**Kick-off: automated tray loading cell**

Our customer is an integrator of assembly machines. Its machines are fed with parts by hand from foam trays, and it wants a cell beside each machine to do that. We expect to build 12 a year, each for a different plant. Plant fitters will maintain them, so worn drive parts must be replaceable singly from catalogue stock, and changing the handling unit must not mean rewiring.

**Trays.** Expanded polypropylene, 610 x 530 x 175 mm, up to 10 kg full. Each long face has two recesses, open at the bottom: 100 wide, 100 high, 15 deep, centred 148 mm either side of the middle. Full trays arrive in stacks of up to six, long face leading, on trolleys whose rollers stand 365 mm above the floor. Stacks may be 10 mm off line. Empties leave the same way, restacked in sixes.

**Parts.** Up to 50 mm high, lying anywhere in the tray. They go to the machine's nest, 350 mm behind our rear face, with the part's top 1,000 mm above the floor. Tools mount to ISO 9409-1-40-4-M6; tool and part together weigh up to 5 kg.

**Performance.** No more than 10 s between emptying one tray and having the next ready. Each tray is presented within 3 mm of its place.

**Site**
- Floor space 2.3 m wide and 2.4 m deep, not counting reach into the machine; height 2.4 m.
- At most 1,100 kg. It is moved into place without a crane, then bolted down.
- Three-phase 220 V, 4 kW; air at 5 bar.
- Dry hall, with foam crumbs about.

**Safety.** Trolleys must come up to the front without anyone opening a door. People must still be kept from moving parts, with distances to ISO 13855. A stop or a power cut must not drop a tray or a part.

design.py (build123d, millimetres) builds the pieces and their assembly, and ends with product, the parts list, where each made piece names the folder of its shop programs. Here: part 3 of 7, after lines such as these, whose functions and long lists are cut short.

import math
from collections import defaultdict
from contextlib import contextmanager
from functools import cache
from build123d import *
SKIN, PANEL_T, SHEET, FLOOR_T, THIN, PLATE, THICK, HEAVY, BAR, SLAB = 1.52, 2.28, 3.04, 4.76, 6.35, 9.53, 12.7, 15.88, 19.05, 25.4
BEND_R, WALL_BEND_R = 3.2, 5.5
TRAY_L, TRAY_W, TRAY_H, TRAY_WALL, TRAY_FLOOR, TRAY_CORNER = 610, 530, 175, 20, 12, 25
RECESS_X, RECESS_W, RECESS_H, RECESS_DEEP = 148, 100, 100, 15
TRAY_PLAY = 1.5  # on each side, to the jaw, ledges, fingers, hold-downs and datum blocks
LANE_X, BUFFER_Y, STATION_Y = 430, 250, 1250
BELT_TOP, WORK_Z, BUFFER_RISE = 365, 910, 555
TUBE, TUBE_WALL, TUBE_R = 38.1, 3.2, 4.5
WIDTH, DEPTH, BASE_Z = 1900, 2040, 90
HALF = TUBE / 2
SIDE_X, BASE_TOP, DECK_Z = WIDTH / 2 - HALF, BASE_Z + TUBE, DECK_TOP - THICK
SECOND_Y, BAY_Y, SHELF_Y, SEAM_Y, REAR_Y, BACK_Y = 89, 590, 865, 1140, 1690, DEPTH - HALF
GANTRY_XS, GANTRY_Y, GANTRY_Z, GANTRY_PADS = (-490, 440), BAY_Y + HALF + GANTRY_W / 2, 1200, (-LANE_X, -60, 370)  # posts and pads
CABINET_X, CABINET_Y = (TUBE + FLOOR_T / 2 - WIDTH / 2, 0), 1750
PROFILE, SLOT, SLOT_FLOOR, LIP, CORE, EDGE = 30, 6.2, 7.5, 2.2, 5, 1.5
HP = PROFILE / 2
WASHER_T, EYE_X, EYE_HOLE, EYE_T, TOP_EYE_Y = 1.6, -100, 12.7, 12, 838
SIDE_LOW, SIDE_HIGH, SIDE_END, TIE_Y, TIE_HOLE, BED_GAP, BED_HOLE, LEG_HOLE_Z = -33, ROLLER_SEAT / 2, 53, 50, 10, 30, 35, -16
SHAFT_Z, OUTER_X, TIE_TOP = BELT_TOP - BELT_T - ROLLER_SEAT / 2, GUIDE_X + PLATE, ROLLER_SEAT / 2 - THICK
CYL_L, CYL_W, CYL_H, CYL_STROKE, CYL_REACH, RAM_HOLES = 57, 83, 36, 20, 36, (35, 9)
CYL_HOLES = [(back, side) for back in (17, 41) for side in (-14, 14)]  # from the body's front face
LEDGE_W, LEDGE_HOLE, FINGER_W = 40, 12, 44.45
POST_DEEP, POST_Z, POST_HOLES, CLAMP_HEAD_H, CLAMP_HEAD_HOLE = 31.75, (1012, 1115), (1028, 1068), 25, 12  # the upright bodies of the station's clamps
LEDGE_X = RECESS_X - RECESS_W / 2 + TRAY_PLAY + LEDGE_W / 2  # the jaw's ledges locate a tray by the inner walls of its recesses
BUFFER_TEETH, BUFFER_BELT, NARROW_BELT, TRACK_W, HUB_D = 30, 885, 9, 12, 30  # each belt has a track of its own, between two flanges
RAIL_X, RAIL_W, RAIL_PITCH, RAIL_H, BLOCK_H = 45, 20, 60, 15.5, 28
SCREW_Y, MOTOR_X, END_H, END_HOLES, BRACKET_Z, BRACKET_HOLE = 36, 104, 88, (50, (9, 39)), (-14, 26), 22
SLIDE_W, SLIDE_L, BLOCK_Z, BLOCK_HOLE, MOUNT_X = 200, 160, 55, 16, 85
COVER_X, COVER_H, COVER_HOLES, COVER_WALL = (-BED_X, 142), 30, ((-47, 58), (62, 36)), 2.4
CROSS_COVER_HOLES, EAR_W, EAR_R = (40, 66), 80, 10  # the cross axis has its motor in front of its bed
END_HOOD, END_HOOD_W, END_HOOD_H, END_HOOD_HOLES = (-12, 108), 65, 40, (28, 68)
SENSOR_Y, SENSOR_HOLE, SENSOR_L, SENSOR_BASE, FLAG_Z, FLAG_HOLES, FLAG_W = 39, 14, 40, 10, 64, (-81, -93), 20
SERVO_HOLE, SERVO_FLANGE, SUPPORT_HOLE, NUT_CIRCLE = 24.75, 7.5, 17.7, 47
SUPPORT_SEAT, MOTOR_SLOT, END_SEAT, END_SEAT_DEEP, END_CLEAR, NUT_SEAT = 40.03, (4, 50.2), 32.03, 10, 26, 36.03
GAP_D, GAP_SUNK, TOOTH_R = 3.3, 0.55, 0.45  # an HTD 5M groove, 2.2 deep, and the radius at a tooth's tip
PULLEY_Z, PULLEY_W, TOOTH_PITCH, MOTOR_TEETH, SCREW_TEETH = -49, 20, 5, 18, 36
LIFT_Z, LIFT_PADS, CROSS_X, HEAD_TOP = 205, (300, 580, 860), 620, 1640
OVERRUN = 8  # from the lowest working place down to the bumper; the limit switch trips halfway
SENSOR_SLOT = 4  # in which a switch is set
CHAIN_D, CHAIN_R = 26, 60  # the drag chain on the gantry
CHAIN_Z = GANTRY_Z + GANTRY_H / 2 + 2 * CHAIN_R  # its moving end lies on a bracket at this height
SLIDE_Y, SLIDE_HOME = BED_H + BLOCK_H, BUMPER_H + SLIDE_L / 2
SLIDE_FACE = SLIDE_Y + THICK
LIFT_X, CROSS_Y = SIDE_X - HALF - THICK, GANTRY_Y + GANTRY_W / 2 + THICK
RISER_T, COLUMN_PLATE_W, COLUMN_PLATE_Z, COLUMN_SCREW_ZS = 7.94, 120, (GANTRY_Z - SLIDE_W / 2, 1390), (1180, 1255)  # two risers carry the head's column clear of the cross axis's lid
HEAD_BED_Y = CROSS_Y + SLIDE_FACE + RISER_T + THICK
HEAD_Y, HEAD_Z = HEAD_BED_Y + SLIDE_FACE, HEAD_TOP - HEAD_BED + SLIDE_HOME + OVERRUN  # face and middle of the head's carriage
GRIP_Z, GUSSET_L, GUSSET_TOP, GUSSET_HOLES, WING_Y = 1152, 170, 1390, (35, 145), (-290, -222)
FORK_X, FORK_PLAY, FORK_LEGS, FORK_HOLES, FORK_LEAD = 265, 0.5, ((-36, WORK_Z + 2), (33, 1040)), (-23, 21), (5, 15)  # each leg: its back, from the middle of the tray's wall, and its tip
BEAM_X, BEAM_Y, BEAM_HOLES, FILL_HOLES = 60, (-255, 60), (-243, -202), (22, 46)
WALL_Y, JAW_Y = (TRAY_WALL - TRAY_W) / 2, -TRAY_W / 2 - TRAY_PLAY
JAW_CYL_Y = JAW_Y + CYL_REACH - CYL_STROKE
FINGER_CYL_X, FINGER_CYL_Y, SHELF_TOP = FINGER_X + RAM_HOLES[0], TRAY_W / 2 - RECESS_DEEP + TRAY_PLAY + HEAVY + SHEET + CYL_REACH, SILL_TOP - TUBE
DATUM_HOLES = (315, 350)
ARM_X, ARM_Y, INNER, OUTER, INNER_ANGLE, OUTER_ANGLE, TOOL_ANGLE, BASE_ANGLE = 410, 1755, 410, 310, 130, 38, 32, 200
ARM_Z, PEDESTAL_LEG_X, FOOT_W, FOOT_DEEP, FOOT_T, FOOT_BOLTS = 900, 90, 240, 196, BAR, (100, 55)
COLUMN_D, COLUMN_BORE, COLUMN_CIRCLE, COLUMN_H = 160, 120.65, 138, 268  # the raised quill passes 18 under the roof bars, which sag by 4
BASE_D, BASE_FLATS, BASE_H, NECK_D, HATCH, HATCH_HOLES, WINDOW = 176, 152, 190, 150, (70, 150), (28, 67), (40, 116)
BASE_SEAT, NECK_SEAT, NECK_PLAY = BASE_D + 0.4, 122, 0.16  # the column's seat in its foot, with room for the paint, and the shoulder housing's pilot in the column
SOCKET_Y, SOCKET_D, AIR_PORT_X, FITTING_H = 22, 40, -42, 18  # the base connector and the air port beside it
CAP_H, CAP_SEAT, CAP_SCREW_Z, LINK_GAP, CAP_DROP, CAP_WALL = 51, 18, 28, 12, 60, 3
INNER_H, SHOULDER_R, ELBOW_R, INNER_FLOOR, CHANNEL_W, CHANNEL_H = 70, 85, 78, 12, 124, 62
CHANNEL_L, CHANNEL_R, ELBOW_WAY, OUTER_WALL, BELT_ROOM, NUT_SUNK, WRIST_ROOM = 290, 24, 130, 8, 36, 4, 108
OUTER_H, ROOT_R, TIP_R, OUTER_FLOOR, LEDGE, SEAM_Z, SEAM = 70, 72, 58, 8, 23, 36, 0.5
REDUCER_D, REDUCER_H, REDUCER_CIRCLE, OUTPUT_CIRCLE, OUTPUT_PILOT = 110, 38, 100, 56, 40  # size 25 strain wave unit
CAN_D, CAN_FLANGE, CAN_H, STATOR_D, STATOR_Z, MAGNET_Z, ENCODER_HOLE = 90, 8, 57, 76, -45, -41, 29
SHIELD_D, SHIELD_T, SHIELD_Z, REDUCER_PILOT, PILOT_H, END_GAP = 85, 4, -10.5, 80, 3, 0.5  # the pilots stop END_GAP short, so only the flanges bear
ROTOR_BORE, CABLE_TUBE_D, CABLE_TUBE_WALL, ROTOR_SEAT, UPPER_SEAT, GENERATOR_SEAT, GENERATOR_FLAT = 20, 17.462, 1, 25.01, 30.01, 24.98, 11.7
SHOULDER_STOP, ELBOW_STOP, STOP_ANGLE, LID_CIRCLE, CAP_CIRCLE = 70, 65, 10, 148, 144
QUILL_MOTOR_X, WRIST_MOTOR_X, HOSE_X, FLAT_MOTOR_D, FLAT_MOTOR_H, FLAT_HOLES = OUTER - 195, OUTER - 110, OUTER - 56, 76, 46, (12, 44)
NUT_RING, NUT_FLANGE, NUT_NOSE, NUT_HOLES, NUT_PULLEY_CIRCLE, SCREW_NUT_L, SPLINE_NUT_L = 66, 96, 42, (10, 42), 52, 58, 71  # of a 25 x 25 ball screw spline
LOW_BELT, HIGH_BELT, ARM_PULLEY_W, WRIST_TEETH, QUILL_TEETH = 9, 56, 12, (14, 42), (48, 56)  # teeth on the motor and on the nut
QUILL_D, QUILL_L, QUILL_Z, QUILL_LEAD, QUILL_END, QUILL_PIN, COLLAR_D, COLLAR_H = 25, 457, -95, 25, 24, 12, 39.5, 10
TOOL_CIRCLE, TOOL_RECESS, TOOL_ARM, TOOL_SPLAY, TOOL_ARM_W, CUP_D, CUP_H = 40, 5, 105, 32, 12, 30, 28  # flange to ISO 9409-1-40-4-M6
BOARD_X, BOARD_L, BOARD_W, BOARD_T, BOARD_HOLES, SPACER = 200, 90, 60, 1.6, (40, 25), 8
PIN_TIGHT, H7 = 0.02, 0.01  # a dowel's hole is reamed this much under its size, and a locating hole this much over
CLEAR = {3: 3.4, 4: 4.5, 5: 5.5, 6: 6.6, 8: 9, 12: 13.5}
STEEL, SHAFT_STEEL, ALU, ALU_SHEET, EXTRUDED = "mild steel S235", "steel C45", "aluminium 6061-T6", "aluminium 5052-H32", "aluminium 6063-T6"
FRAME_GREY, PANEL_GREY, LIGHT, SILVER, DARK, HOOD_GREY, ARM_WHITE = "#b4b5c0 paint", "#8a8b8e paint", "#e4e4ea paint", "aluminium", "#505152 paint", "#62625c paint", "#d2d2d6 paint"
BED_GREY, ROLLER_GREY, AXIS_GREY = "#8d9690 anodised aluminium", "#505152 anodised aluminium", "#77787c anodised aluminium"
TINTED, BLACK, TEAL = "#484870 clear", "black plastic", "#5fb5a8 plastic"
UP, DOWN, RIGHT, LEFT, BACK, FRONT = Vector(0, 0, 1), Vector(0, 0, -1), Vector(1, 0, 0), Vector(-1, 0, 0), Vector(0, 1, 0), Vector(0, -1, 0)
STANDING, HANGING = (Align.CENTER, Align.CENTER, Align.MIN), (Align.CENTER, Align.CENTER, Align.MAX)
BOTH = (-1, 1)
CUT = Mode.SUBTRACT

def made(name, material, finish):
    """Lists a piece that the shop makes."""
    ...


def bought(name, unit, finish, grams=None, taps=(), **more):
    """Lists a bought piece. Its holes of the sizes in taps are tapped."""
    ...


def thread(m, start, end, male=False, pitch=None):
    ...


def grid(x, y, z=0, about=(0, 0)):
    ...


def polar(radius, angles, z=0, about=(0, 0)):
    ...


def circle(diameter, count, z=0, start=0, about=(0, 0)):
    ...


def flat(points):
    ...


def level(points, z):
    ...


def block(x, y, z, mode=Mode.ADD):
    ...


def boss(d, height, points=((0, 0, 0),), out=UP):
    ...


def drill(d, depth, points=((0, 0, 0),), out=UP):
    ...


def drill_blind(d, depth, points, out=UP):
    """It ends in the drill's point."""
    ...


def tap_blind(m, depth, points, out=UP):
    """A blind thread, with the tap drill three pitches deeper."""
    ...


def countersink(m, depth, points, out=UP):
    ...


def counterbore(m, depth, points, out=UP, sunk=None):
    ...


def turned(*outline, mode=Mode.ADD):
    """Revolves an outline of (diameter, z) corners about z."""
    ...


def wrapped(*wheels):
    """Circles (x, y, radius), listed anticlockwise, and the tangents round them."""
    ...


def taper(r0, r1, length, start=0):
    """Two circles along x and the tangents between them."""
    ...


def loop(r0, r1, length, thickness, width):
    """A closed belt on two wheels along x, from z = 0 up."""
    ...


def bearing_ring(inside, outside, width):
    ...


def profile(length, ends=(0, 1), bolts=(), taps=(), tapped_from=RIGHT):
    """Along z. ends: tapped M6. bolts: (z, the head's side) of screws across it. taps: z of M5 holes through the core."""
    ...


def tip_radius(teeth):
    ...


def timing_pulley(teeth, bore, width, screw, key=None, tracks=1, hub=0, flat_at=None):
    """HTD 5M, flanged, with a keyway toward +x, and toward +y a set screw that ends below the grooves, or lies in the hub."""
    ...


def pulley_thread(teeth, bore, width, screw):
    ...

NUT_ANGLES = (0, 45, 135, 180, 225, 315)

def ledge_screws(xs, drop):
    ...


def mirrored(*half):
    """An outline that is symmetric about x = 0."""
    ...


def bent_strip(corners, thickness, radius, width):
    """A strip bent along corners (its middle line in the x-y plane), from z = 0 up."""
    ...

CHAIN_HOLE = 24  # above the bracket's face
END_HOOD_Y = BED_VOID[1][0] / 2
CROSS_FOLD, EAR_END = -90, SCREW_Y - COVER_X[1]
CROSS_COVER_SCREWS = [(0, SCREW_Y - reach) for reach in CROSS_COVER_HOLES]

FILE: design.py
BLOCK_SCREWS = [(x + s * BLOCK_HOLE, z) for x, z, _ in grid(RAIL_X, BLOCK_Z) for s in BOTH]
BRACKET_SCREWS = [(s * BRACKET_HOLE, sum(BRACKET_Z) / 2) for s in BOTH]
MOUNT_SCREWS = flat(grid(MOUNT_X, RAIL_X))


@made("Carriage plate", ALU, SILVER)
def make_carriage_plate():
    with BuildPart() as plate:
        with BuildSketch(Plane.XZ):
            RectangleRounded(SLIDE_W, SLIDE_L, 6)
        extrude(amount=-THICK)
        counterbore(5, THICK, [(x, THICK, z) for x, z in BLOCK_SCREWS], BACK, sunk=5)
        counterbore(6, THICK, [(x, THICK, z) for x, z in BRACKET_SCREWS], BACK)
        drill(CLEAR[6], THICK, [(x, THICK, z) for x, z in MOUNT_SCREWS], BACK)
        drill(4, THICK, [(x, THICK, s * FLAG_Z) for x in FLAG_HOLES for s in BOTH], BACK)
    return plate.part


@made("Nut bracket", ALU, SILVER)
def make_nut_bracket():
    with BuildPart() as bracket:
        block((-30, 30), (-23, SLIDE_Y - SCREW_Y), BRACKET_Z)
        drill(NUT_SEAT, BRACKET_Z[1] - BRACKET_Z[0], [(0, 0, BRACKET_Z[1])])
        tap_blind(6, 12, polar(NUT_CIRCLE / 2, NUT_ANGLES, BRACKET_Z[0]), DOWN)
        tap_blind(6, 12, [(x, SLIDE_Y - SCREW_Y, z) for x, z in BRACKET_SCREWS], BACK)
    return bracket.part


@bought("Axis belt", "timing belt HTD 5M, 345 x 15", "black rubber", 20)
@bought("Cross belt", "polyurethane timing belt HTD 5M, 345 x 15", "#20209c rubber", 20)
def make_axis_belt():
    return loop(tip_radius(SCREW_TEETH), tip_radius(MOTOR_TEETH), MOTOR_X, 2, 15)


def belt_cover(corners, holes):
    """corners: (x, y, radius) of its outline. Its rim lies at z = 0."""
    with BuildPart() as cover:
        extrude(wrapped(*corners), -COVER_H)
        chamfer(cover.edges().group_by(Axis.Z)[0], 1.5)
        extrude(wrapped(*[(x, y, r - COVER_WALL) for x, y, r in corners]), 3 - COVER_H, mode=CUT)
        boss(11, COVER_H - 1, level(holes, 0), DOWN)
        drill(CLEAR[4], COVER_H, level(holes, 0))
    return cover.part


@made("Belt cover", "PETG", TEAL)
def make_belt_cover():
    (left, right), r = COVER_X, 6
    return belt_cover([(left + r, r, r), (right - r, r, r), (right - r, 2 * SCREW_Y - r, r), (left + r, 2 * SCREW_Y - r, r)], COVER_HOLES)


@made("Cross belt cover", "PETG", "clear")
def make_cross_belt_cover():
    return belt_cover([(0, SCREW_Y, SCREW_Y), *[(s * (SCREW_Y - EAR_R), EAR_END + EAR_R, EAR_R) for s in BOTH]], CROSS_COVER_SCREWS)


@made("End hood", "PETG", "#d2d2d6 plastic")
def make_end_hood():  # the round end of the cross axis; it stands on x = 0, and is open toward the carriage
    with BuildPart() as hood:
        for wall, start, mode in ((0, 0, Mode.ADD), (3, 2 * END_HOOD_Y, CUT)):
            with BuildSketch(Plane.XZ.offset(-start)):
                with Locations((0, sum(END_HOOD) / 2)):
                    SlotOverall(END_HOOD[1] - END_HOOD[0] - 2 * wall, 2 * (END_HOOD_H - wall), rotation=90)
            extrude(amount=start - END_HOOD_W, mode=mode)
        block((-END_HOOD_H, 0), (0, END_HOOD_W), END_HOOD, CUT)
        counterbore(4, END_HOOD_H, [(END_HOOD_H, END_HOOD_Y, z) for z in END_HOOD_HOLES], RIGHT, END_HOOD_H - 8)
    return hood.part


@bought("Limit sensor", "magnetic limit switch, 24 V PNP, 30 mm range, with slotted feet", "#20209c plastic", 25)
def make_limit_sensor():  # x along the travel
    with BuildPart() as sensor:
        Box(SENSOR_L, 30, SENSOR_BASE, align=STANDING)
        Box(18, 30, 22, align=STANDING)
        with BuildSketch():
            with Locations(*flat(grid(SENSOR_HOLE, 0))):
                SlotCenterToCenter(SENSOR_SLOT, CLEAR[3])
        extrude(amount=SENSOR_BASE, mode=CUT)
    return sensor.part


@bought("Switch magnet", "switching magnet 12 x 10 with M4 stud", "zinc steel", 8, threads=[thread(4, (0, 0, 0), (0, 0, -6), True)])
def make_switch_magnet():
    with BuildPart() as magnet:
        turned((0, -6), (4, -6), (4, 0), (12, 0), (12, 10), (0, 10))
    return magnet.part


FORK_NEAR, FORK_Z = LIFT_X - SLIDE_FACE - LANE_X - OUTER_X - WASHER_T, LIFT_Z + SLIDE_HOME + OVERRUN
FORK_FAR, FORK_TOP, FORK_HOLE = FORK_NEAR + 2 * (OUTER_X + WASHER_T), SHAFT_Z + SIDE_LOW - FORK_Z, SHAFT_Z + LEG_HOLE_Z - FORK_Z


@made("Fork arm", ALU, AXIS_GREY)
def make_fork_arm():  # x out from the carriage, y up from its middle; it cradles the conveyor
    with BuildPart() as arm:
        with BuildSketch():
            Polygon((0, -65), (FORK_NEAR, -95), (FORK_FAR + 22, FORK_TOP - 40), (FORK_FAR + 22, FORK_HOLE + 14), (FORK_FAR, FORK_HOLE + 14), (FORK_FAR, FORK_TOP), (FORK_NEAR, FORK_TOP), (FORK_NEAR, FORK_HOLE + 14), (20, 65), (0, 65), align=None)
        extrude(amount=HEAVY / 2, both=True)
        tap_blind(6, 15, grid(0, RAIL_X), LEFT)
        tap_blind(6, 13, [(FORK_NEAR, FORK_HOLE, 0)], RIGHT)
        drill(6, 22, [(FORK_FAR + 22, FORK_HOLE, 0)], RIGHT)
    return arm.part


@made("Column riser", ALU, SILVER)
def make_column_riser():
    with BuildPart() as riser:
        Box(COLUMN_PLATE_W, BAR, RISER_T, align=STANDING)
        drill(CLEAR[6], RISER_T, grid(RAIL_X, 0, RISER_T))
    return riser.part


COLUMN_PLATE_SCREWS = [(s * RAIL_X, z - GANTRY_Z) for s in BOTH for z in COLUMN_SCREW_ZS]


@made("Column plate", ALU, AXIS_GREY)
def make_column_plate():  # y up from the middle of the cross carriage, toward which z points; the head's bed lies on z = 0
    with BuildPart() as plate:
        with BuildSketch():
            with Locations((0, sum(COLUMN_PLATE_Z) / 2 - GANTRY_Z)):
                RectangleRounded(COLUMN_PLATE_W, COLUMN_PLATE_Z[1] - COLUMN_PLATE_Z[0], 6)
        extrude(amount=THICK)
        drill(6, THICK, grid(RAIL_X, MOUNT_X, THICK))
        countersink(6, THICK, level(COLUMN_PLATE_SCREWS, THICK))
        drill(CLEAR[6], THICK, grid(RAIL_X, 0, THICK, (0, CHAIN_Z + CHAIN_HOLE - GANTRY_Z)))
    return plate.part


HEAD_FACE = HEAD_Y - STATION_Y
GUSSET_SCREWS = [(s * MOUNT_X, HEAD_FACE + y) for s in BOTH for y in GUSSET_HOLES]
FORK_SCREWS = [(s * FORK_X, WALL_Y + y) for s in BOTH for y in FORK_HOLES]


@made("Head gusset", ALU, "#9a9ba6 anodised aluminium")
def make_head_gusset():  # x out from the carriage, y up from its middle; its tip stands off the drive end plate
    with BuildPart() as gusset:
        foot, top = GRIP_Z + THICK - HEAD_Z, GUSSET_TOP - HEAD_Z
        with BuildSketch():
            Polygon((0, foot), (GUSSET_L, foot), (GUSSET_L, foot + 15), (24, top), (8, top), (8, SLIDE_L / 2), (0, SLIDE_L / 2 - 8), align=None)
        extrude(amount=THICK / 2, both=True)
        tap_blind(6, 15, grid(0, RAIL_X), LEFT)
        tap_blind(6, 14, [(x, foot, 0) for x in GUSSET_HOLES], FRONT)
    return gusset.part


@made("Head bridge", ALU, SILVER)
def make_head_bridge():  # the bracket's sole; its two wings reach along the tray's front wall to the forks
    with BuildPart() as plate:
        with BuildSketch() as outline:
            side, tip, front, rear = SLIDE_W / 2, FORK_X + 15, HEAD_FACE + 10, HEAD_FACE + GUSSET_L
            Polygon(*mirrored((side, front), (side + 50, WING_Y[0]), (tip, WING_Y[0]), (tip, WING_Y[1]), (side + 15, WING_Y[1]), (side, rear)), align=None)
            fillet(outline.vertices(), 5)
        extrude(amount=THICK)
        drill(CLEAR[6], THICK, level(GUSSET_SCREWS + FORK_SCREWS, THICK))
        drill(5, THICK, [(side, JAW_CYL_Y + back, THICK) for back, side in CYL_HOLES])
        drill(CLEAR[5], THICK, [(BEAM_X, y, THICK) for y in BEAM_HOLES])
    return plate.part


# The head takes a tray by its front wall. Two forks come down over that wall next to the corners, and the jaw's ledges go into its recesses.
# The ledges bear the weight, 100 N; the forks bear its moment, 25 N m, with 80 N on each leg, or 0.14 MPa. A full tray's rear edge hangs 7 low.
@made("Tray fork", ALU, AXIS_GREY)
def make_tray_fork():  # x across the wall from its middle, y up from the bridge's underside
    with BuildPart() as fork:
        with BuildSketch() as outline:
            gap, throat, (flare, lead) = TRAY_WALL / 2 + FORK_PLAY, WORK_Z + TRAY_H + 8 - GRIP_Z, FORK_LEAD
            (outer, low), (inner, high) = [(back, tip - GRIP_Z) for back, tip in FORK_LEGS]
            Polygon((outer, 0), (outer, high), (outer + 10, low), (-gap - flare, low), (-gap, low + lead), (-gap, throat), (gap, throat), (gap, high + lead), (gap + flare, high), (inner - 8, high), (inner, throat), (inner, 0), align=None)
            fillet([v for v in outline.vertices() if v.Y < 0], 3)
        extrude(amount=BAR / 2, both=True)
        tap_blind(6, 15, [(x, 0, 0) for x in FORK_HOLES], BACK)
    return fork.part


@made("Head beam", EXTRUDED, "#55565c paint")
def make_head_beam():  # it carries the fill sensor out over the middle of the tray
    return profile(BEAM_Y[1] - BEAM_Y[0], ends=[], taps=[y - BEAM_Y[0] for y in BEAM_HOLES + FILL_HOLES], tapped_from=FRONT)


FILL_Y, FILL_H = (FILL_HOLES[0] - 10, BEAM_Y[1] + 24), 32


@bought("Fill sensor", "laser distance sensor, class 1, 24 V PNP", BLACK, 90)
def make_fill_sensor():  # it looks down past the beam's end, and tells a full tray from an empty one
    with BuildPart() as sensor:
        block((-HP, HP), FILL_Y, (0, FILL_H))
        chamfer(sensor.edges().filter_by(Axis.X).group_by(Axis.Z)[-1], 4)
        block((-HP, HP), (BEAM_Y[1] + 2, FILL_Y[1]), (-PROFILE, 0))
        counterbore(5, FILL_H, [(0, y, FILL_H) for y in FILL_HOLES], sunk=FILL_H - 5)
    return sensor.part


CHAIN_LINE = [(-SHEET / 2, CHAIN_HOLE + 14), (-SHEET / 2, -SHEET / 2), (GANTRY_Y - CHAIN_D / 2 - 6 - HEAD_BED_Y + THICK, -SHEET / 2)]
CHAIN_W = 2 * RAIL_X + 24


@made("Chain bracket", STEEL, DARK)
def make_chain_bracket():  # from the column plate, it carries the drag chain's moving end
    with BuildPart() as bracket:
        add(bent_strip(CHAIN_LINE, SHEET, BEND_R, CHAIN_W))
        drill(CLEAR[6], SHEET, [(0, CHAIN_HOLE, CHAIN_W / 2 + s * RAIL_X) for s in BOTH], RIGHT)
    return bracket.part


JAW_XS, JAW_DROP = (-LEDGE_X, LEDGE_X), GRIP_Z - CYL_H / 2 - WORK_Z - RECESS_H


@made("Tray jaw", ALU, SILVER)
def make_tray_jaw():  # its ledges enter the tray's two recesses
    with BuildPart() as jaw:
        with BuildSketch() as outline:
            leg, foot = LEDGE_W / 2, -JAW_DROP - THICK
            Polygon(*mirrored((LEDGE_X - 2 * leg, foot + 45), (LEDGE_X - leg, foot + 20), (LEDGE_X - leg, foot), (LEDGE_X + leg, foot), (LEDGE_X + leg, foot + 70), (CYL_W / 2 + 6, CYL_H / 2 - 1)), align=None)
            fillet(outline.vertices(), 3)
        extrude(amount=THIN)
        countersink(5, THIN, grid(*RAM_HOLES), DOWN)
        drill(CLEAR[5], THIN, ledge_screws(JAW_XS, JAW_DROP), DOWN)
    return jaw.part


FINGER_TOP = WORK_Z + RECESS_H - SHELF_TOP - CYL_H / 2
HOLD_DOWN_Y = FINGER_TOP + TRAY_H - RECESS_H + TRAY_PLAY + SHEET / 2
HOLD_DOWN_LINE = [(SHEET / 2, FINGER_TOP - TUBE), (SHEET / 2, HOLD_DOWN_Y), (SHEET + HEAVY, HOLD_DOWN_Y)]
POST_ENDS, POST_SCREW_YS = [[z - SHELF_TOP - CYL_H / 2 for z in heights] for heights in (POST_Z, POST_HOLES)]


@made("Tray finger", ALU, DARK)
def make_tray_finger():  # the tray's recess rests on its top face
    with BuildPart() as finger:
        block((-FINGER_W / 2, FINGER_W / 2), (FINGER_TOP - TUBE, FINGER_TOP), (0, HEAVY))
        countersink(5, HEAVY, grid(0, RAM_HOLES[1], HEAVY))
    return finger.part


@made("Hold-down", STEEL, "#38383c paint")
def make_hold_down():  # it goes out with the finger, and its lip reaches over the tray's rim
    with BuildPart() as lip:
        add(bent_strip(HOLD_DOWN_LINE, SHEET, BEND_R, FINGER_W))
        drill(CLEAR[5], SHEET, [(SHEET, s * RAM_HOLES[1], FINGER_W / 2) for s in BOTH], RIGHT)
        drill(4, SHEET, [(SHEET, y, FINGER_W / 2) for y in POST_SCREW_YS], RIGHT)
    return lip.part


@made("Clamp post", ALU, "#38383c paint")
def make_clamp_post():  # y up from the ram's axis; it backs the hold-down at z = 0, and carries the head
    with BuildPart() as post:
        block((-FINGER_W / 2, FINGER_W / 2), POST_ENDS, (-POST_DEEP, 0))
        drill(CLEAR[4], POST_DEEP, [(0, y, 0) for y in POST_SCREW_YS])
        tap_blind(5, 12, grid(CLAMP_HEAD_HOLE, 0, -POST_DEEP / 2, (0, POST_ENDS[1])), BACK)
    return post.part


@made("Clamp head", "PETG", "#30b0c4 plastic")
def make_clamp_head():  # y up from the post's top; drawn back, its slope leads a tray down between the lips
    with BuildPart() as head:
        with BuildSketch(Plane((0, 0, 0), x_dir=UP, z_dir=LEFT)) as side:
            nose = SHEET + HEAVY
            Polygon((-POST_DEEP, 0), (nose, 0), (nose, 6), (nose - 14, CLAMP_HEAD_H), (-POST_DEEP, CLAMP_HEAD_H), align=None)
            fillet([v for v in side.sketch_local.vertices() if v.Y > 0], 3)
        extrude(amount=FINGER_W / 2, both=True)
        counterbore(5, CLAMP_HEAD_H, grid(CLAMP_HEAD_HOLE, 0, -POST_DEEP / 2, (0, CLAMP_HEAD_H)), BACK, 10)
    return head.part


@made("Datum block", "acetal (POM)", "#2a2a8c plastic")
def make_datum_block():  # its slope leads the tray in
    with BuildPart() as datum:
        with BuildSketch(Plane.YZ):
            face = TRAY_W / 2 + TRAY_PLAY
            Polygon((face, 0), (FINGER_CYL_Y + CYL_L, 0), (FINGER_CYL_Y + CYL_L, 25), (face + 6, 25), (face, 13), align=None)
        extrude(amount=10, both=True)
        drill(CLEAR[6], 25, [(0, y, 25) for y in DATUM_HOLES])
    return datum.part


# ---------------------------------------------------------------- SCARA arm

COLUMN_Z = FOOT_T - 3
CAP_Z = COLUMN_Z + COLUMN_H
SEAT_DROP = REDUCER_H + CAN_FLANGE  # from a joint's output face to the seat that carries it
INNER_Z = CAP_Z + CAP_SEAT + SEAT_DROP
ELBOW_SEAT = INNER_H + LINK_GAP - SEAT_DROP
COLUMN_SCREWS = flat(circle(COLUMN_CIRCLE, 6, start=BASE_ANGLE + 30))
BASE_STOPS = flat(polar(SHOULDER_STOP, [BASE_ANGLE + s * STOP_ANGLE for s in BOTH]))
JOINT_SCREWS = flat(circle(REDUCER_CIRCLE, 8, start=22.5))
OUTPUT_SCREWS = flat(circle(OUTPUT_CIRCLE, 8, start=22.5))


@made("Arm foot", ALU, ARM_WHITE)
def make_arm_foot():
    with BuildPart() as foot:
        with BuildSketch():
            RectangleRounded(FOOT_W, FOOT_DEEP, 18)
        extrude(amount=FOOT_T)
        drill(BASE_SEAT, FOOT_T - COLUMN_Z, [(0, 0, FOOT_T)])
        drill(SOCKET_D + 0.5, FOOT_T, [(0, SOCKET_Y, FOOT_T)])
        drill(6, FOOT_T, [(AIR_PORT_X, 0, FOOT_T)])
        drill(CLEAR[12], FOOT_T, grid(*FOOT_BOLTS, FOOT_T))
        drill(8.1, FOOT_T, grid(FOOT_BOLTS[0], 0, FOOT_T))
        counterbore(6, FOOT_T, level(COLUMN_SCREWS, 0), DOWN)
    return foot.part


@bought("Foot dowel", "ISO2338 8x24", "steel")
def make_foot_dowel():
    with BuildPart() as pin:
        turned((0, 0), (6.4, 0), (8, 0.8), (8, 23.2), (6.4, 24), (0, 24))
    return pin.part


CONNECTOR = "keyed hybrid connector M40 with screw ring: motor, earth and signal contacts"
SOCKET_TOP, PLUG_END, RING_THREAD = COLUMN_Z + 10, -75, thread(36, (0, 0, -6), (0, 0, -19), pitch=1.5)


@bought("Base socket", CONNECTOR, "zinc steel", 150, threads=[thread(SOCKET_D, (0, 0, COLUMN_Z - 2), (0, 0, SOCKET_TOP), True, 1.5), {**RING_THREAD, "male": True}])
def make_base_socket():  # z = 0 is the underside of the foot
    with BuildPart() as socket:
        turned((0, -20), (35, -20), (36, -19.5), (36, -4), (46, -4), (46, 0), (SOCKET_D, 0), (SOCKET_D, SOCKET_TOP), (0, SOCKET_TOP))
    return socket.part


@bought("Socket nut", "lock nut M40 x 1.5", "zinc steel", 35, threads=[thread(SOCKET_D, (0, 0, 0), (0, 0, 6), pitch=1.5)])
def make_socket_nut():
    return bearing_ring(SOCKET_D, 50, 6)


@bought("Base plug", CONNECTOR, "zinc steel", 190, threads=[RING_THREAD])
def make_base_plug():
    with BuildPart() as body:
        turned((0, PLUG_END), (30, PLUG_END), (38, PLUG_END + 15), (38, -40), (46, -40), (46, -4), (36, -4), (36, -20.5), (0, -20.5))
    return body.part


STOP_H = 10


def push_in_fitting(hose):
    """Screwed in at z = 0, on its own sealing ring"""
    with BuildPart() as fitting:
        turned((3, -4), (5, -4), (6, -3.5), (6, 0), (hose + 6, 0), (hose + 6, FITTING_H - 3), (hose + 4, FITTING_H - 3), (hose + 4, FITTING_H), (hose, FITTING_H), (hose, 4), (3, 4))
    return fitting.part


FITTING_THREAD = [thread(6, (0, 0, 0), (0, 0, -4), True)]


@bought("Supply fitting", "straight push-in fitting M6 for a 6 hose, with inner hexagon", "zinc steel", 6, threads=FITTING_THREAD)
def make_supply_fitting():
    return push_in_fitting(6)


@bought("Arm fitting", "straight push-in fitting M6 for a 4 hose, with inner hexagon", "zinc steel", 4, threads=FITTING_THREAD)
def make_arm_fitting():
    return push_in_fitting(4)


@bought("Joint buffer", "urethane stop buffer 20 x 10 on a steel M10 stud, class 12.9", "black rubber", 20, threads=[thread(10, (0, 0, 0), (0, 0, -15), True)])
def make_joint_buffer():
    with BuildPart() as buffer:
        turned((0, -15), (10, -15), (10, 0), (20, 0), (20, STOP_H), (0, STOP_H))
    return buffer.part


HATCH_Z = BASE_H / 2 + 2
HATCH_SCREWS = flat(grid(*HATCH_HOLES))


@made("Arm column", ALU, ARM_WHITE)
def make_arm_column():  # a base with four flats and round corners steps in to a round neck; the window reaches the connector's leads
    with BuildPart() as column:
        turned((COLUMN_BORE, 0), (BASE_D - 1, 0), (BASE_D, 0.5), (BASE_D, BASE_H - 3), (BASE_D - 6, BASE_H), (NECK_D, BASE_H), (NECK_D, COLUMN_H - 0.5), (NECK_D - 1, COLUMN_H),
               (NECK_SEAT + 1, COLUMN_H), (NECK_SEAT, COLUMN_H - 0.5), (NECK_SEAT, COLUMN_H - 6), (COLUMN_BORE, COLUMN_H - 6))
        Box(BASE_FLATS, BASE_FLATS, COLUMN_H, align=STANDING, mode=Mode.INTERSECT)
        with BuildSketch(Plane.YZ):
            with Locations((0, HATCH_Z)):
                RectangleRounded(*WINDOW, 10)
        extrude(amount=BASE_D, mode=CUT)
        tap_blind(4, 9, [(BASE_FLATS / 2, y, HATCH_Z + z) for y, z in HATCH_SCREWS], RIGHT)
        tap_blind(6, 15, level(COLUMN_SCREWS, 0), DOWN)
        tap_blind(6, 15, level(COLUMN_SCREWS, COLUMN_H))
    return column.part


@made("Column hatch", ALU_SHEET, ARM_WHITE)
def make_column_hatch():
    with BuildPart() as hatch:
        with BuildSketch():
            RectangleRounded(*HATCH, 6)
        extrude(amount=SHEET)
        drill(CLEAR[4], SHEET, level(HATCH_SCREWS, SHEET))
    return hatch.part

@made("Shoulder housing", ALU, ARM_WHITE)
def make_shoulder_housing():
    with BuildPart() as cap:
        turned((CAN_D + 0.04, 4.5), (CAN_D + 1, 4), (CAN_D + 1, -4), (NECK_SEAT - NECK_PLAY - 1, -4), (NECK_SEAT - NECK_PLAY, -3.5), (NECK_SEAT - NECK_PLAY, 0), (COLUMN_D - 1, 0), (COLUMN_D, 0.5), (COLUMN_D, CAP_H - 1), (COLUMN_D - 2, CAP_H), (REDUCER_D + 4, CAP_H), (REDUCER_D + 4, CAP_SEAT), (CAN_D + 1, CAP_SEAT), (CAN_D + 0.04, CAP_SEAT - 0.5))
        counterbore(6, CAP_H, level(COLUMN_SCREWS, CAP_H), sunk=CAP_H - CAP_SCREW_Z)
        drill(5, CAP_SEAT + 4, level(JOINT_SCREWS, CAP_SEAT))
        tap_blind(10, 17, level(BASE_STOPS, CAP_H))
    return cap.part


LEAD_HOLE, EARTH_HOLE = (0, 31), (-21, 22)


@made("Motor housing", ALU, SILVER)
def make_motor_housing():  # the end shield's flange lies on it, and the reducer on that, at z = 0
    with BuildPart() as can:
        turned((33, -CAN_H), (CAN_D - 1, -CAN_H), (CAN_D, 0.5 - CAN_H), (CAN_D, -CAN_FLANGE), (REDUCER_D, -CAN_FLANGE), (REDUCER_D, -SHIELD_T), (SHIELD_D + 1, -SHIELD_T), (SHIELD_D + 0.03, -SHIELD_T - 0.5),
               (SHIELD_D + 0.03, SHIELD_Z - END_GAP), (STATOR_D + 0.05, SHIELD_Z - END_GAP), (STATOR_D + 0.05, STATOR_Z), (71, STATOR_Z), (71, -48), (38, -48), (37.03, -48.5), (37.03, -55), (33, -55))
        drill(CLEAR[5], CAN_FLANGE - SHIELD_T, level(JOINT_SCREWS, -SHIELD_T))
        drill(3, CAN_H - 48, grid(ENCODER_HOLE, 0, -CAN_H), DOWN)
        drill(4, CAN_H - 48, [(*EARTH_HOLE, -CAN_H)], DOWN)
        drill(7, CAN_H - 48, [(*LEAD_HOLE, -CAN_H)], DOWN)
    return can.part


@made("End shield", ALU, SILVER)
def make_end_shield():  # it carries the rotor's upper bearing and centres the reducer, whose eight screws clamp its flange to the housing
    with BuildPart() as shield:
        turned((43, SHIELD_Z), (SHIELD_D - 1, SHIELD_Z), (SHIELD_D - 0.02, SHIELD_Z + 0.5), (SHIELD_D - 0.02, -SHIELD_T), (REDUCER_D, -SHIELD_T), (REDUCER_D, 0), (REDUCER_PILOT + 1, 0), (REDUCER_PILOT + 0.03, -0.5),
               (REDUCER_PILOT + 0.03, -PILOT_H - END_GAP), (42.03, -PILOT_H - END_GAP), (42.03, SHIELD_Z + 0.5))
        drill(CLEAR[5], SHIELD_T, level(JOINT_SCREWS, 0))
    return shield.part


@made("Rotor shaft", SHAFT_STEEL, "steel")
def make_rotor_shaft():  # the wave generator slides on by hand, and a flat drives it
    with BuildPart() as shaft:
        turned((ROTOR_BORE, -66), (24, -66), (ROTOR_SEAT, -65.5), (ROTOR_SEAT, -48), (28, -48), (29.96, -47), (29.96, MAGNET_Z + 26), (33, MAGNET_Z + 26), (33, SHIELD_Z), (UPPER_SEAT, SHIELD_Z), (UPPER_SEAT, -0.5), (29, 0),
               (GENERATOR_SEAT, 0), (GENERATOR_SEAT, 19.5), (24, 20), (ROTOR_BORE, 20))
        block((-8, 8), (GENERATOR_FLAT, 14), (2, 20), CUT)
    return shaft.part


FRAMELESS = "frameless servo motor 76 x 26, 200 V 400 W, 1.27 N m, 5600 rpm, with thermal protector"


@bought("Joint stator", FRAMELESS, "copper", 560)
def make_joint_stator():
    return bearing_ring(46, STATOR_D, 34)


@bought("Joint rotor", FRAMELESS, "steel", 170)
def make_joint_rotor():
    return bearing_ring(30, 45, 26)


@bought("Rotor bearing outer ring", "BEARING 6805", "steel")
def make_rotor_bearing_outer_ring():
    return bearing_ring(28.9, 37, 7)


@bought("Rotor bearing inner ring", "BEARING 6805", "steel")
def make_rotor_bearing_inner_ring():
    return bearing_ring(25, 28.8, 7)


UPPER_BEARING = "sealed thin-section ball bearing 6806, 30 x 42 x 7"


@bought("Upper bearing outer ring", UPPER_BEARING, "steel", 15)
def make_upper_bearing_outer_ring():
    return bearing_ring(33.9, 42, 7)


@bought("Upper bearing inner ring", UPPER_BEARING, "steel", 11)
def make_upper_bearing_inner_ring():
    return bearing_ring(30, 33.8, 7)


ENCODER = "hollow absolute ring encoder, 20 bit, multiturn, 5 V"


@bought("Encoder reader", ENCODER, "#1c5a30 plastic", 25)
def make_encoder_reader():
    with BuildPart() as reader:
        boss(50, 9, out=DOWN)
        with BuildSketch():
            SlotCenterToCenter(2 * ENCODER_HOLE, 9)
        extrude(amount=-3)
        Hole(20.5)
        drill(CLEAR[3], 3, grid(ENCODER_HOLE, 0))
    return reader.part


@bought("Encoder ring", ENCODER, "steel", 30)
def make_encoder_ring():
    return bearing_ring(25.04, 40, 7)


REDUCERS = {joint: f"strain wave reducer size 25, {ratio}:1, hollow, with crossed-roller output bearing and seals" for joint, ratio in (("Shoulder", 80), ("Elbow", 50))}


@bought("Shoulder circular spline", REDUCERS["Shoulder"], "steel", 750)
@bought("Elbow circular spline", REDUCERS["Elbow"], "steel", 750)
def make_circular_spline():
    with BuildPart() as ring:
        turned((76, -PILOT_H), (REDUCER_PILOT, -PILOT_H), (REDUCER_PILOT, 0), (REDUCER_D, 0), (REDUCER_D, 10), (CAN_D, 10), (CAN_D, 34), (76, 34), (76, 30), (82.1, 30), (82.1, 18), (76, 18))
        drill(CLEAR[5], 10, level(JOINT_SCREWS, 10))
    return ring.part


@bought("Shoulder flexspline", REDUCERS["Shoulder"], "steel", 560, taps=[6])
@bought("Elbow flexspline", REDUCERS["Elbow"], "steel", 560, taps=[6])
def make_flexspline():
    with BuildPart() as output:
        turned((62, 4), (75.9, 4), (75.9, 18.05), (82, 18.05), (82, 29.95), (75.9, 29.95), (75.9, REDUCER_H), (OUTPUT_PILOT, REDUCER_H), (OUTPUT_PILOT, REDUCER_H + 3), (17.7, REDUCER_H + 3), (17.7, 23), (62, 23))
        drill(6, 11, level(OUTPUT_SCREWS, REDUCER_H))
    return output.part


@bought("Shoulder wave generator", REDUCERS["Shoulder"], "steel", 190)
@bought("Elbow wave generator", REDUCERS["Elbow"], "steel", 190)
def make_wave_generator():
    with BuildPart() as generator:
        turned((25, 0), (34, 0), (34, 6), (61.9, 6), (61.9, 16), (34, 16), (34, 21), (25, 21))
        block((-6, 6), (GENERATOR_FLAT + 0.02, 14), (3, 21))
    return generator.part


@made("Cable tube", ALU, SILVER)
def make_cable_tube():  # it keeps the cables off the rotor shaft
    return bearing_ring(CABLE_TUBE_D - 2 * CABLE_TUBE_WALL, CABLE_TUBE_D, 109)


CAP_SCREWS = flat(polar(CAP_CIRCLE / 2, (-100, -40, 40, 100), about=(INNER, 0)))
BELLY_SCREWS = [(x, s * 72) for x in (105, INNER - 130) for s in BOTH]
LID_SCREWS = flat(circle(LID_CIRCLE, 4, start=45))
ELBOW_STOPS = flat(polar(ELBOW_STOP, (-STOP_ANGLE, STOP_ANGLE), about=(INNER, 0)))
BOARD_SCREWS = flat(grid(*BOARD_HOLES, about=(BOARD_X, 0)))


@made("Inner link", ALU, ARM_WHITE)
def make_inner_link():
    with BuildPart() as link:
        extrude(taper(SHOULDER_R, ELBOW_R, INNER), INNER_H)
        chamfer(link.edges().group_by(Axis.Z)[-1], 2)
        drill(CHANNEL_W, INNER_H - INNER_FLOOR, [(0, 0, INNER_H)])  # pockets and seats
        drill(OUTPUT_PILOT + 0.03, INNER_FLOOR, out=DOWN)
        drill(REDUCER_D + 3, INNER_H - ELBOW_SEAT, [(INNER, 0, INNER_H)])
        drill(CAN_D + 0.04, INNER_H, [(INNER, 0, INNER_H)])
        with BuildSketch():
            with Locations((BOARD_X, 0)):
                RectangleRounded(CHANNEL_L, CHANNEL_W, CHANNEL_R)
        extrude(amount=CHANNEL_H, mode=CUT)
        extrude(taper(CHANNEL_W / 2, CHANNEL_W / 2 + 2, ELBOW_WAY, INNER - ELBOW_WAY), ELBOW_SEAT - 12, mode=CUT)
        drill(CLEAR[6], INNER_FLOOR, level(OUTPUT_SCREWS, INNER_FLOOR))
        drill(5, 12, [(INNER + x, y, ELBOW_SEAT) for x, y in JOINT_SCREWS])
        tap_blind(4, 9, level(LID_SCREWS, INNER_H))
        tap_blind(10, 17, level(ELBOW_STOPS, INNER_H))
        tap_blind(10, 23, [(-SHOULDER_STOP, 0, 0)], DOWN)
        tap_blind(4, 10, level(BELLY_SCREWS + CAP_SCREWS, 0), DOWN)
        tap_blind(3, 4.5, level(BOARD_SCREWS, CHANNEL_H), DOWN)
    return link.part


@made("Shoulder lid", ALU_SHEET, ARM_WHITE)
def make_shoulder_lid():
    with BuildPart() as lid:
        boss(2 * SHOULDER_R - 6, SKIN)
        drill(CLEAR[4], SKIN, level(LID_SCREWS, SKIN))
    return lid.part


@made("Belly cover", ALU_SHEET, ARM_WHITE)
def make_belly_cover():
    with BuildPart() as cover:
        extrude(taper(SHOULDER_R, ELBOW_R, INNER), -SKIN)
        block((-100, 48), (-100, 100), (-SKIN, 0), CUT)
        drill(CHANNEL_W, SKIN, [(INNER, 0, 0)])
        drill(CLEAR[4], SKIN, level(BELLY_SCREWS + CAP_SCREWS, 0))
    return cover.part


@made("Elbow cap", ALU, ARM_WHITE)
def make_elbow_cap():
    with BuildPart() as cap:
        turned((CHANNEL_W, 0), (2 * ELBOW_R, 0), (2 * ELBOW_R, -4), (CHANNEL_W + 2 * CAP_WALL, -4), (CHANNEL_W + 2 * CAP_WALL, 10 - CAP_DROP), (CHANNEL_W - 14, -CAP_DROP), (0, -CAP_DROP), (0, CAP_WALL - CAP_DROP), (CHANNEL_W - 16, CAP_WALL - CAP_DROP), (CHANNEL_W, 11 - CAP_DROP))
        drill(CLEAR[4], 4, [(x - INNER, y, 0) for x, y in CAP_SCREWS])
    return cap.part


def outer_edge(x):
    return ROOT_R + (TIP_R - ROOT_R) * x / OUTER


OUTER_ROOM = round(outer_edge(QUILL_MOTOR_X) - OUTER_WALL, 1)
OUTER_LID_SCREWS = [(x, s * (outer_edge(x) - (OUTER_WALL + SEAM) / 2)) for x in (10, 140, OUTER - 40) for s in BOTH]
NUT_SCREWS = flat(grid(*NUT_HOLES, about=(OUTER, 0)))
NUT_PULLEY_SCREWS = flat(circle(NUT_PULLEY_CIRCLE, 6, start=30))


@made("Outer link", ALU, ARM_WHITE)
def make_outer_link():
    with BuildPart() as link:
        extrude(taper(ROOT_R, TIP_R, OUTER), SEAM_Z)
        chamfer(link.edges().group_by(Axis.Z)[0], SEAM)
        extrude(taper(ROOT_R - SEAM, TIP_R - SEAM, OUTER), OUTER_H)
        with BuildSketch(Plane.XY.offset(LEDGE + NUT_SUNK)):  # pockets and seats
            add(taper(OUTER_ROOM, TIP_R - OUTER_WALL, OUTER - QUILL_MOTOR_X, QUILL_MOTOR_X))
        extrude(amount=OUTER_H, mode=CUT)
        with BuildSketch(Plane.XY.offset(OUTER_FLOOR)):
            add(taper(OUTER_ROOM - 2, OUTER_ROOM, QUILL_MOTOR_X))
            add(taper(BELT_ROOM, BELT_ROOM, OUTER - QUILL_MOTOR_X, QUILL_MOTOR_X))
        extrude(amount=OUTER_H, mode=CUT)
        drill(OUTPUT_PILOT + 0.03, OUTER_FLOOR, out=DOWN)
        drill(WRIST_ROOM, NUT_SUNK, [(WRIST_MOTOR_X, 0, LEDGE + NUT_SUNK)])
        drill(NUT_FLANGE + 0.03, NUT_SUNK, [(OUTER, 0, LEDGE + NUT_SUNK)])  # the seats of both nuts are bored in line, in one set-up
        drill(NUT_RING + 0.03, OUTER_FLOOR, [(OUTER, 0, 0)], DOWN)
        drill(10.5, OUTER_FLOOR, [(HOSE_X, 0, OUTER_FLOOR)])
        drill(CLEAR[6], OUTER_FLOOR, level(OUTPUT_SCREWS, OUTER_FLOOR))
        drill(4, OUTER_FLOOR, grid(*FLAT_HOLES, OUTER_FLOOR, (QUILL_MOTOR_X, 0)))
        tap_blind(4, 10, grid(*FLAT_HOLES, LEDGE, (WRIST_MOTOR_X, 0)))
        drill(5, LEDGE, level(NUT_SCREWS, LEDGE))
        tap_blind(4, 9, level(OUTER_LID_SCREWS, OUTER_H))
        tap_blind(8, 22, [(-ELBOW_STOP, 0, 0)], DOWN)
    return link.part


@made("Outer lid", ALU_SHEET, ARM_WHITE)
def make_outer_lid():
    with BuildPart() as lid:
        extrude(taper(ROOT_R - SEAM, TIP_R - SEAM, OUTER), SKIN)
        drill(COLLAR_D + 3, SKIN, [(OUTER, 0, SKIN)])
        drill(CLEAR[4], SKIN, level(OUTER_LID_SCREWS, SKIN))
    return lid.part


FLAT_MOTOR = "flat servo motor 76 x 46, 200 V 300 W, 1.9 A, 5.5 A peak, 0.9 N m, 3200 rpm, with 0.8 N m spring brake and absolute encoder"
QUILL_MOTOR, WRIST_MOTOR = f"{FLAT_MOTOR}, rear foot", f"{FLAT_MOTOR}, front foot"
FLAT_CAP, FLAT_PLUG, FLAT_PLUG_Z = (64, 16), 48, 34  # the brake's cap; the plug's reach from the axis, and its height in the link
MOTOR_FLAT = 4.5  # on the 10 shaft, from its axis


def flat_motor(upright):
    """It stands on its slotted foot at z = 0. upright: the shaft leaves by the top, and the brake's cap is below."""
    with BuildPart() as motor:
        with BuildSketch():
            RectangleRounded(2 * FLAT_HOLES[0] + 14, 2 * FLAT_HOLES[1] + 10, 5)
            with Locations(*flat(grid(*FLAT_HOLES))):
                SlotCenterToCenter(4, CLEAR[4], mode=CUT)
        extrude(amount=4)
        boss(FLAT_CAP[0], FLAT_MOTOR_H)
        boss(FLAT_MOTOR_D, FLAT_MOTOR_H - FLAT_CAP[1], [(0, 0, FLAT_CAP[1] * upright)])
        if upright:
            block((-FLAT_PLUG, -30), (-8, 8), [FLAT_PLUG_Z - OUTER_FLOOR + dz for dz in (-4, 10)])
        else:
            block((-8, 8), (30, FLAT_PLUG), [FLAT_PLUG_Z - LEDGE + dz for dz in (-4, 10)])
        drill(40.1, FLAT_MOTOR_H - 10, [(0, 0, FLAT_MOTOR_H - 5)])
        drill(10.1, 5, [(0, 0, FLAT_MOTOR_H * upright)], UP if upright else DOWN)
    return motor.part


def flat_motor_shaft(upright):
    with BuildPart() as shaft:
        boss(40, FLAT_MOTOR_H - 10.1, [(0, 0, 5.05)])
        boss(10, FLAT_MOTOR_H / 2 + ARM_PULLEY_W + 2, [(0, 0, FLAT_MOTOR_H / 2)], UP if upright else DOWN)
        block((-6, 6), (MOTOR_FLAT, 6), (FLAT_MOTOR_H + 2, FLAT_MOTOR_H + 20) if upright else (-20, -2), CUT)
    return shaft.part


@bought("Quill motor", QUILL_MOTOR, BLACK, 720)
def make_quill_motor():
    return flat_motor(True)


@bought("Quill motor shaft", QUILL_MOTOR, "steel", 200)
def make_quill_motor_shaft():
    return flat_motor_shaft(True)


@bought("Wrist motor", WRIST_MOTOR, BLACK, 720)
def make_wrist_motor():
    return flat_motor(False)


@bought("Wrist motor shaft", WRIST_MOTOR, "steel", 200)
def make_wrist_motor_shaft():
    return flat_motor_shaft(False)


@bought("Wrist motor pulley", "timing pulley HTD 5M, 14 teeth, D-bore 10", "steel", 25, threads=pulley_thread(WRIST_TEETH[0], 2 * MOTOR_FLAT, ARM_PULLEY_W, 4))
def make_wrist_motor_pulley():  # the flat in its bore carries the torque
    return timing_pulley(WRIST_TEETH[0], 10, ARM_PULLEY_W, 4, flat_at=MOTOR_FLAT)


@bought("Quill motor pulley", "timing pulley HTD 5M, 48 teeth, bore 10", SILVER, 135, threads=pulley_thread(QUILL_TEETH[0], 10, ARM_PULLEY_W, 4))
def make_quill_motor_pulley():
    return timing_pulley(QUILL_TEETH[0], 10, ARM_PULLEY_W, 4)


def toothed(teeth):
    """The outline of an HTD 5M pulley."""
    r = tip_radius(teeth)
    with BuildSketch(mode=Mode.PRIVATE) as outline:
        Circle(r)
        with PolarLocations(r - GAP_SUNK, teeth):
            Circle(GAP_D / 2, mode=CUT)
        fillet([v for v in outline.vertices() if Vector(v).length > r - 0.01], TOOTH_R)
    return outline.sketch


def nut_pulley(teeth):
    """The motor's pulley guides the belt."""
    with BuildPart() as pulley:
        extrude(toothed(teeth), ARM_PULLEY_W)
        Hole((NUT_NOSE + 0.03) / 2)
        counterbore(3, ARM_PULLEY_W, level(NUT_PULLEY_SCREWS, ARM_PULLEY_W))
    return pulley.part


@made("Spline nut pulley", ALU, SILVER)
def make_spline_nut_pulley():
    return nut_pulley(WRIST_TEETH[1])


@made("Screw nut pulley", ALU, SILVER)
def make_screw_nut_pulley():
    return nut_pulley(QUILL_TEETH[1])


@bought("Quill belt", "timing belt HTD 5M, 650 x 9", "black rubber", 21)
def make_quill_belt():  # its spans pass on both sides of the wrist motor's cap
    return loop(*map(tip_radius, QUILL_TEETH), OUTER - QUILL_MOTOR_X, 2, NARROW_BELT)


@bought("Wrist belt", "timing belt HTD 5M, 365 x 9", "black rubber", 12)
def make_wrist_belt():
    return loop(*map(tip_radius, WRIST_TEETH), OUTER - WRIST_MOTOR_X, 2, NARROW_BELT)


SCREW_SPLINE = "ball screw spline 25 x 25, hollow, ends machined, with rotary nuts with wiper seals, in sealed support bearings"
SCREW_NUT_H, SCREW_NUT_TOP, SPLINE_L = HIGH_BELT - LEDGE, OUTER_H - 0.5 - LEDGE, SPLINE_NUT_L - LOW_BELT - 2
COLLAR_ZS = (QUILL_END, QUILL_L - COLLAR_H)


@bought("Screw nut housing", SCREW_SPLINE, "steel", 420)
def make_screw_nut_housing():  # the ground rim of its flange is its pilot
    with BuildPart() as ring:
        turned((58.1, 0), (NUT_FLANGE - 1, 0), (NUT_FLANGE, 0.5), (NUT_FLANGE, 6), (NUT_RING, 6), (NUT_RING, 30), (58.1, 30), (58.1, 25), (62.1, 25), (62.1, 5), (58.1, 5))
        drill(CLEAR[5], 6, grid(*NUT_HOLES, 6))
    return ring.part


@bought("Quill screw nut", SCREW_SPLINE, "steel", 620, taps=[3])
def make_quill_screw_nut():  # its tail reaches down into the spline nut's pulley
    with BuildPart() as nut:
        tail = SCREW_NUT_TOP - SCREW_NUT_L
        turned((25.06, tail), (40, tail), (40, 1), (58, 1), (58, 5.05), (62, 5.05), (62, 24.95), (58, 24.95), (58, SCREW_NUT_H), (NUT_NOSE, SCREW_NUT_H), (NUT_NOSE, SCREW_NUT_TOP), (25.06, SCREW_NUT_TOP))
        drill(3, 9, level(NUT_PULLEY_SCREWS, SCREW_NUT_H))
    return nut.part


@bought("Spline nut housing", SCREW_SPLINE, "#77787c paint", 560)
def make_spline_nut_housing():
    with BuildPart() as ring:
        turned((58.1, 4), (NUT_RING, 4), (NUT_RING, 0), (NUT_FLANGE, 0), (NUT_FLANGE, -6), (NUT_RING, -6), (NUT_RING, 5 - SPLINE_L), (NUT_RING - 4, 2 - SPLINE_L), (58.1, 2 - SPLINE_L), (58.1, -44), (62.1, -44), (62.1, -6), (58.1, -6))
        drill(CLEAR[5], 6, grid(*NUT_HOLES))
    return ring.part


@bought("Quill spline nut", SCREW_SPLINE, "steel", 760, taps=[3])
def make_quill_spline_nut():
    with BuildPart() as nut:
        turned((25.06, -SPLINE_L), (58, -SPLINE_L), (58, -43.95), (62, -43.95), (62, -6.05), (58, -6.05), (58, LOW_BELT), (NUT_NOSE, LOW_BELT), (NUT_NOSE, LOW_BELT + 2), (25.06, LOW_BELT + 2))
        for s in BOTH:
            block((s * 11.05, s * 13), (-1.97, 1.97), (-SPLINE_L, LOW_BELT))
        drill(3, 9, level(NUT_PULLEY_SCREWS, LOW_BELT))
    return nut.part


@bought("Quill", SCREW_SPLINE, "blackened steel", 1160)
def make_quill():
    with BuildPart() as quill:
        turned((14, 0), (QUILL_D - 1, 0), (QUILL_D, 0.5), (QUILL_D, QUILL_L - 0.5), (QUILL_D - 1, QUILL_L), (14, QUILL_L))
        for s in BOTH:
            block((s * 11, s * 13), (-2, 2), (0, QUILL_L), CUT)
        for z, half in ((QUILL_PIN, 5), *[(z + COLLAR_H / 2, 3) for z in COLLAR_ZS]):  # flats for the set screws
            block((-8, 8), (QUILL_D / 2 - 1, 14), (z - half, z + half), CUT)
        drill(6 + H7, QUILL_D, [(QUILL_D / 2, 0, QUILL_PIN)], RIGHT)
    return quill.part


@made("Stop collar", SHAFT_STEEL, "zinc steel")
def make_stop_collar():
    with BuildPart() as collar:
        turned((QUILL_D + 0.03, 0.5), (QUILL_D + 1, 0), (COLLAR_D - 1, 0), (COLLAR_D, 0.5), (COLLAR_D, COLLAR_H - 0.5), (COLLAR_D - 1, COLLAR_H), (QUILL_D + 0.03, COLLAR_H))
        drill(5, COLLAR_D / 2, [(0, COLLAR_D / 2, COLLAR_H / 2)], BACK)
    return collar.part


FLANGE_H, FLANGE_PIN = TOOL_RECESS + QUILL_END, TOOL_RECESS + QUILL_PIN


@made("Tool flange", ALU, SILVER)
def make_tool_flange():  # ISO 9409-1-40-4-M6: the bore below the quill's end is the 25 H7 recess. It butts on the stop collar, and a cross pin carries load and torque
    with BuildPart() as flange:
        turned((QUILL_D + H7, 0.5), (QUILL_D + 1, 0), (49, 0), (50, 0.5), (50, FLANGE_H - 0.5), (49, FLANGE_H), (QUILL_D + 1, FLANGE_H), (QUILL_D + H7, FLANGE_H - 0.5))
        tap_blind(6, 12, circle(TOOL_CIRCLE, 4, start=45), DOWN)
        drill_blind(6 + H7, 8, [(TOOL_CIRCLE / 2, 0, 0)], DOWN)
        drill(6 - PIN_TIGHT, 50, [(25, 0, FLANGE_PIN)], RIGHT)
        drill(6, 25, [(0, 25, FLANGE_PIN)], BACK)
    return flange.part


@bought("Flange pin", "ISO2338 6x50", "steel")
def make_flange_pin():
    with BuildPart() as pin:
        turned((0, 0), (4.8, 0), (6, 0.6), (6, 49.4), (4.8, 50), (0, 50))
    return pin.part


PILOT_SHANK = 16


@made("Tool pilot", ALU, SILVER)
def make_tool_pilot():  # it centres the tool in the flange's recess
    with BuildPart() as pilot:
        turned((0, -6), (PILOT_SHANK - 1, -6), (PILOT_SHANK, -5.5), (PILOT_SHANK, 0), (QUILL_D - 0.02, 0), (QUILL_D - 0.02, 3.5), (QUILL_D - 1, 4), (0, 4))
    return pilot.part


# The quill reaches 720 from the shoulder. With the tool in either front corner of the tray, turned either way, it needs 706 at most, so all four cups serve the whole tray.
EJECTOR_Y, EJECTOR_HOLE = 47, 14
CUPS = flat(polar(TOOL_ARM, (TOOL_SPLAY, 180 - TOOL_SPLAY, 180 + TOOL_SPLAY, -TOOL_SPLAY)))
EJECTOR_SCREWS = grid(EJECTOR_HOLE, EJECTOR_Y)


@made("Tool plate", ALU, "#55565c paint")
def make_tool_plate():  # four thin arms splay from its hub, and two tabs carry the ejectors
    with BuildPart() as plate:
        with BuildSketch():
            Circle(32)
            RectangleRounded(2 * EJECTOR_HOLE + 14, 2 * EJECTOR_Y + 18, 6)
            for s in BOTH:
                Rectangle(2 * TOOL_ARM, TOOL_ARM_W, rotation=s * TOOL_SPLAY)
            with Locations(*CUPS):
                Circle(10)
        extrude(amount=-THIN)
        drill(PILOT_SHANK - PIN_TIGHT, THIN)
        drill(CLEAR[6], THIN, circle(TOOL_CIRCLE, 4, start=45))
        drill(6 - PIN_TIGHT, THIN, [(TOOL_CIRCLE / 2, 0, 0)])
        drill(6, THIN, level(CUPS, 0))
        drill(4, THIN, EJECTOR_SCREWS)
    return plate.part


@bought("Tool dowel", "ISO2338 6x12", "steel")
def make_tool_dowel():
    with BuildPart() as pin:
        boss(6, 12)
    return pin.part


@bought("Suction cup", "bellows suction cup 30 on M6 stem", "black rubber", 20, threads=[thread(6, (0, 0, 0), (0, 0, 12), True)])
def make_suction_cup():
    with BuildPart() as cup:
        turned((3, 12), (6, 12), (6, 0), (14, 0), (14, 20 - CUP_H), (CUP_D - 4, 14 - CUP_H), (18, 9 - CUP_H), (CUP_D, -CUP_H), (CUP_D - 3, -CUP_H), (3, 7 - CUP_H))
    return cup.part


@bought("Vacuum ejector", "vacuum ejector with normally open supply valve, normally closed blow-off valve, check valve and vacuum switch, 24 V", "#c8c040 plastic", 70)
def make_vacuum_ejector():  # it keeps its grip without power or air; to let go, the supply is shut and the blow-off valve fills the cups behind the check valve
    with BuildPart() as ejector:
        block((-21, 21), (-12, 12), (0, 24))
        drill(CLEAR[4], 24, grid(EJECTOR_HOLE, 0, 24))
    return ejector.part


@made("Junction board", "FR4", "green")
def make_junction_board():
    with BuildPart() as board:
        Box(BOARD_L, BOARD_W, BOARD_T, align=STANDING)
        drill(3.2, BOARD_T, grid(*BOARD_HOLES, BOARD_T))
    return board.part


@bought("Board spacer", "brass spacer M3 x 8, male and female", "brass", 1, threads=[thread(3, (0, 0, 0), (0, 0, -3.5), True), thread(3, (0, 0, SPACER), (0, 0, 2))])
def make_board_spacer():
    with BuildPart() as spacer:
        with BuildSketch():
            RegularPolygon(2.5, 6, major_radius=False)
        extrude(amount=SPACER)
        boss(3, 3.5, out=DOWN)
        drill(3, SPACER - 2, [(0, 0, SPACER)])
    return spacer.part


# ---------------------------------------------------------------- control cabinet

CABINET_H, CABINET_BACK = DECK_Z - BASE_Z, BACK_Y - HALF
CABINET_LINE = [(CABINET_X[0], CABINET_BACK), (CABINET_X[0], CABINET_Y), (CABINET_X[1], CABINET_Y), (CABINET_X[1], CABINET_BACK)]
CABINET_FACE, CABINET_SIDES = CABINET_Y + FLOOR_T / 2, (CABINET_X[0] + FLOOR_T / 2, CABINET_X[1] - FLOOR_T / 2)
CONTROLS = {  # width, height, depth, and where each stands on the wall (x, z)
    "Servo amplifier": (45, 150, 135, [(-810 + 60 * k, 620) for k in range(6)]),
    "Arm controller": (260, 170, 200, [(-300, 620)]),
    "Main breaker": (54, 85, 75, [(-825, 430)]),
    "Contactor": (45, 80, 90, [(-765, 430), (-710, 430), (-560, 275), (-505, 275)]),
    "Branch breakers": (252, 85, 75, [(-545, 430)]),
    "Power supply": (110, 125, 150, [(-740, 275)]),
    "Circuit protector": (45, 90, 110, [(-630, 275)]),
    "Braking resistor": (60, 115, 30, [(-430 + 70 * k, 275) for k in range(5)]),
    "Safety relay": (68, 100, 115, [(-375, 430)]),
    "PLC": (150, 100, 85, [(-260, 430)]),
    "Conveyor driver": (110, 100, 60, [(-110, 430)]),
}
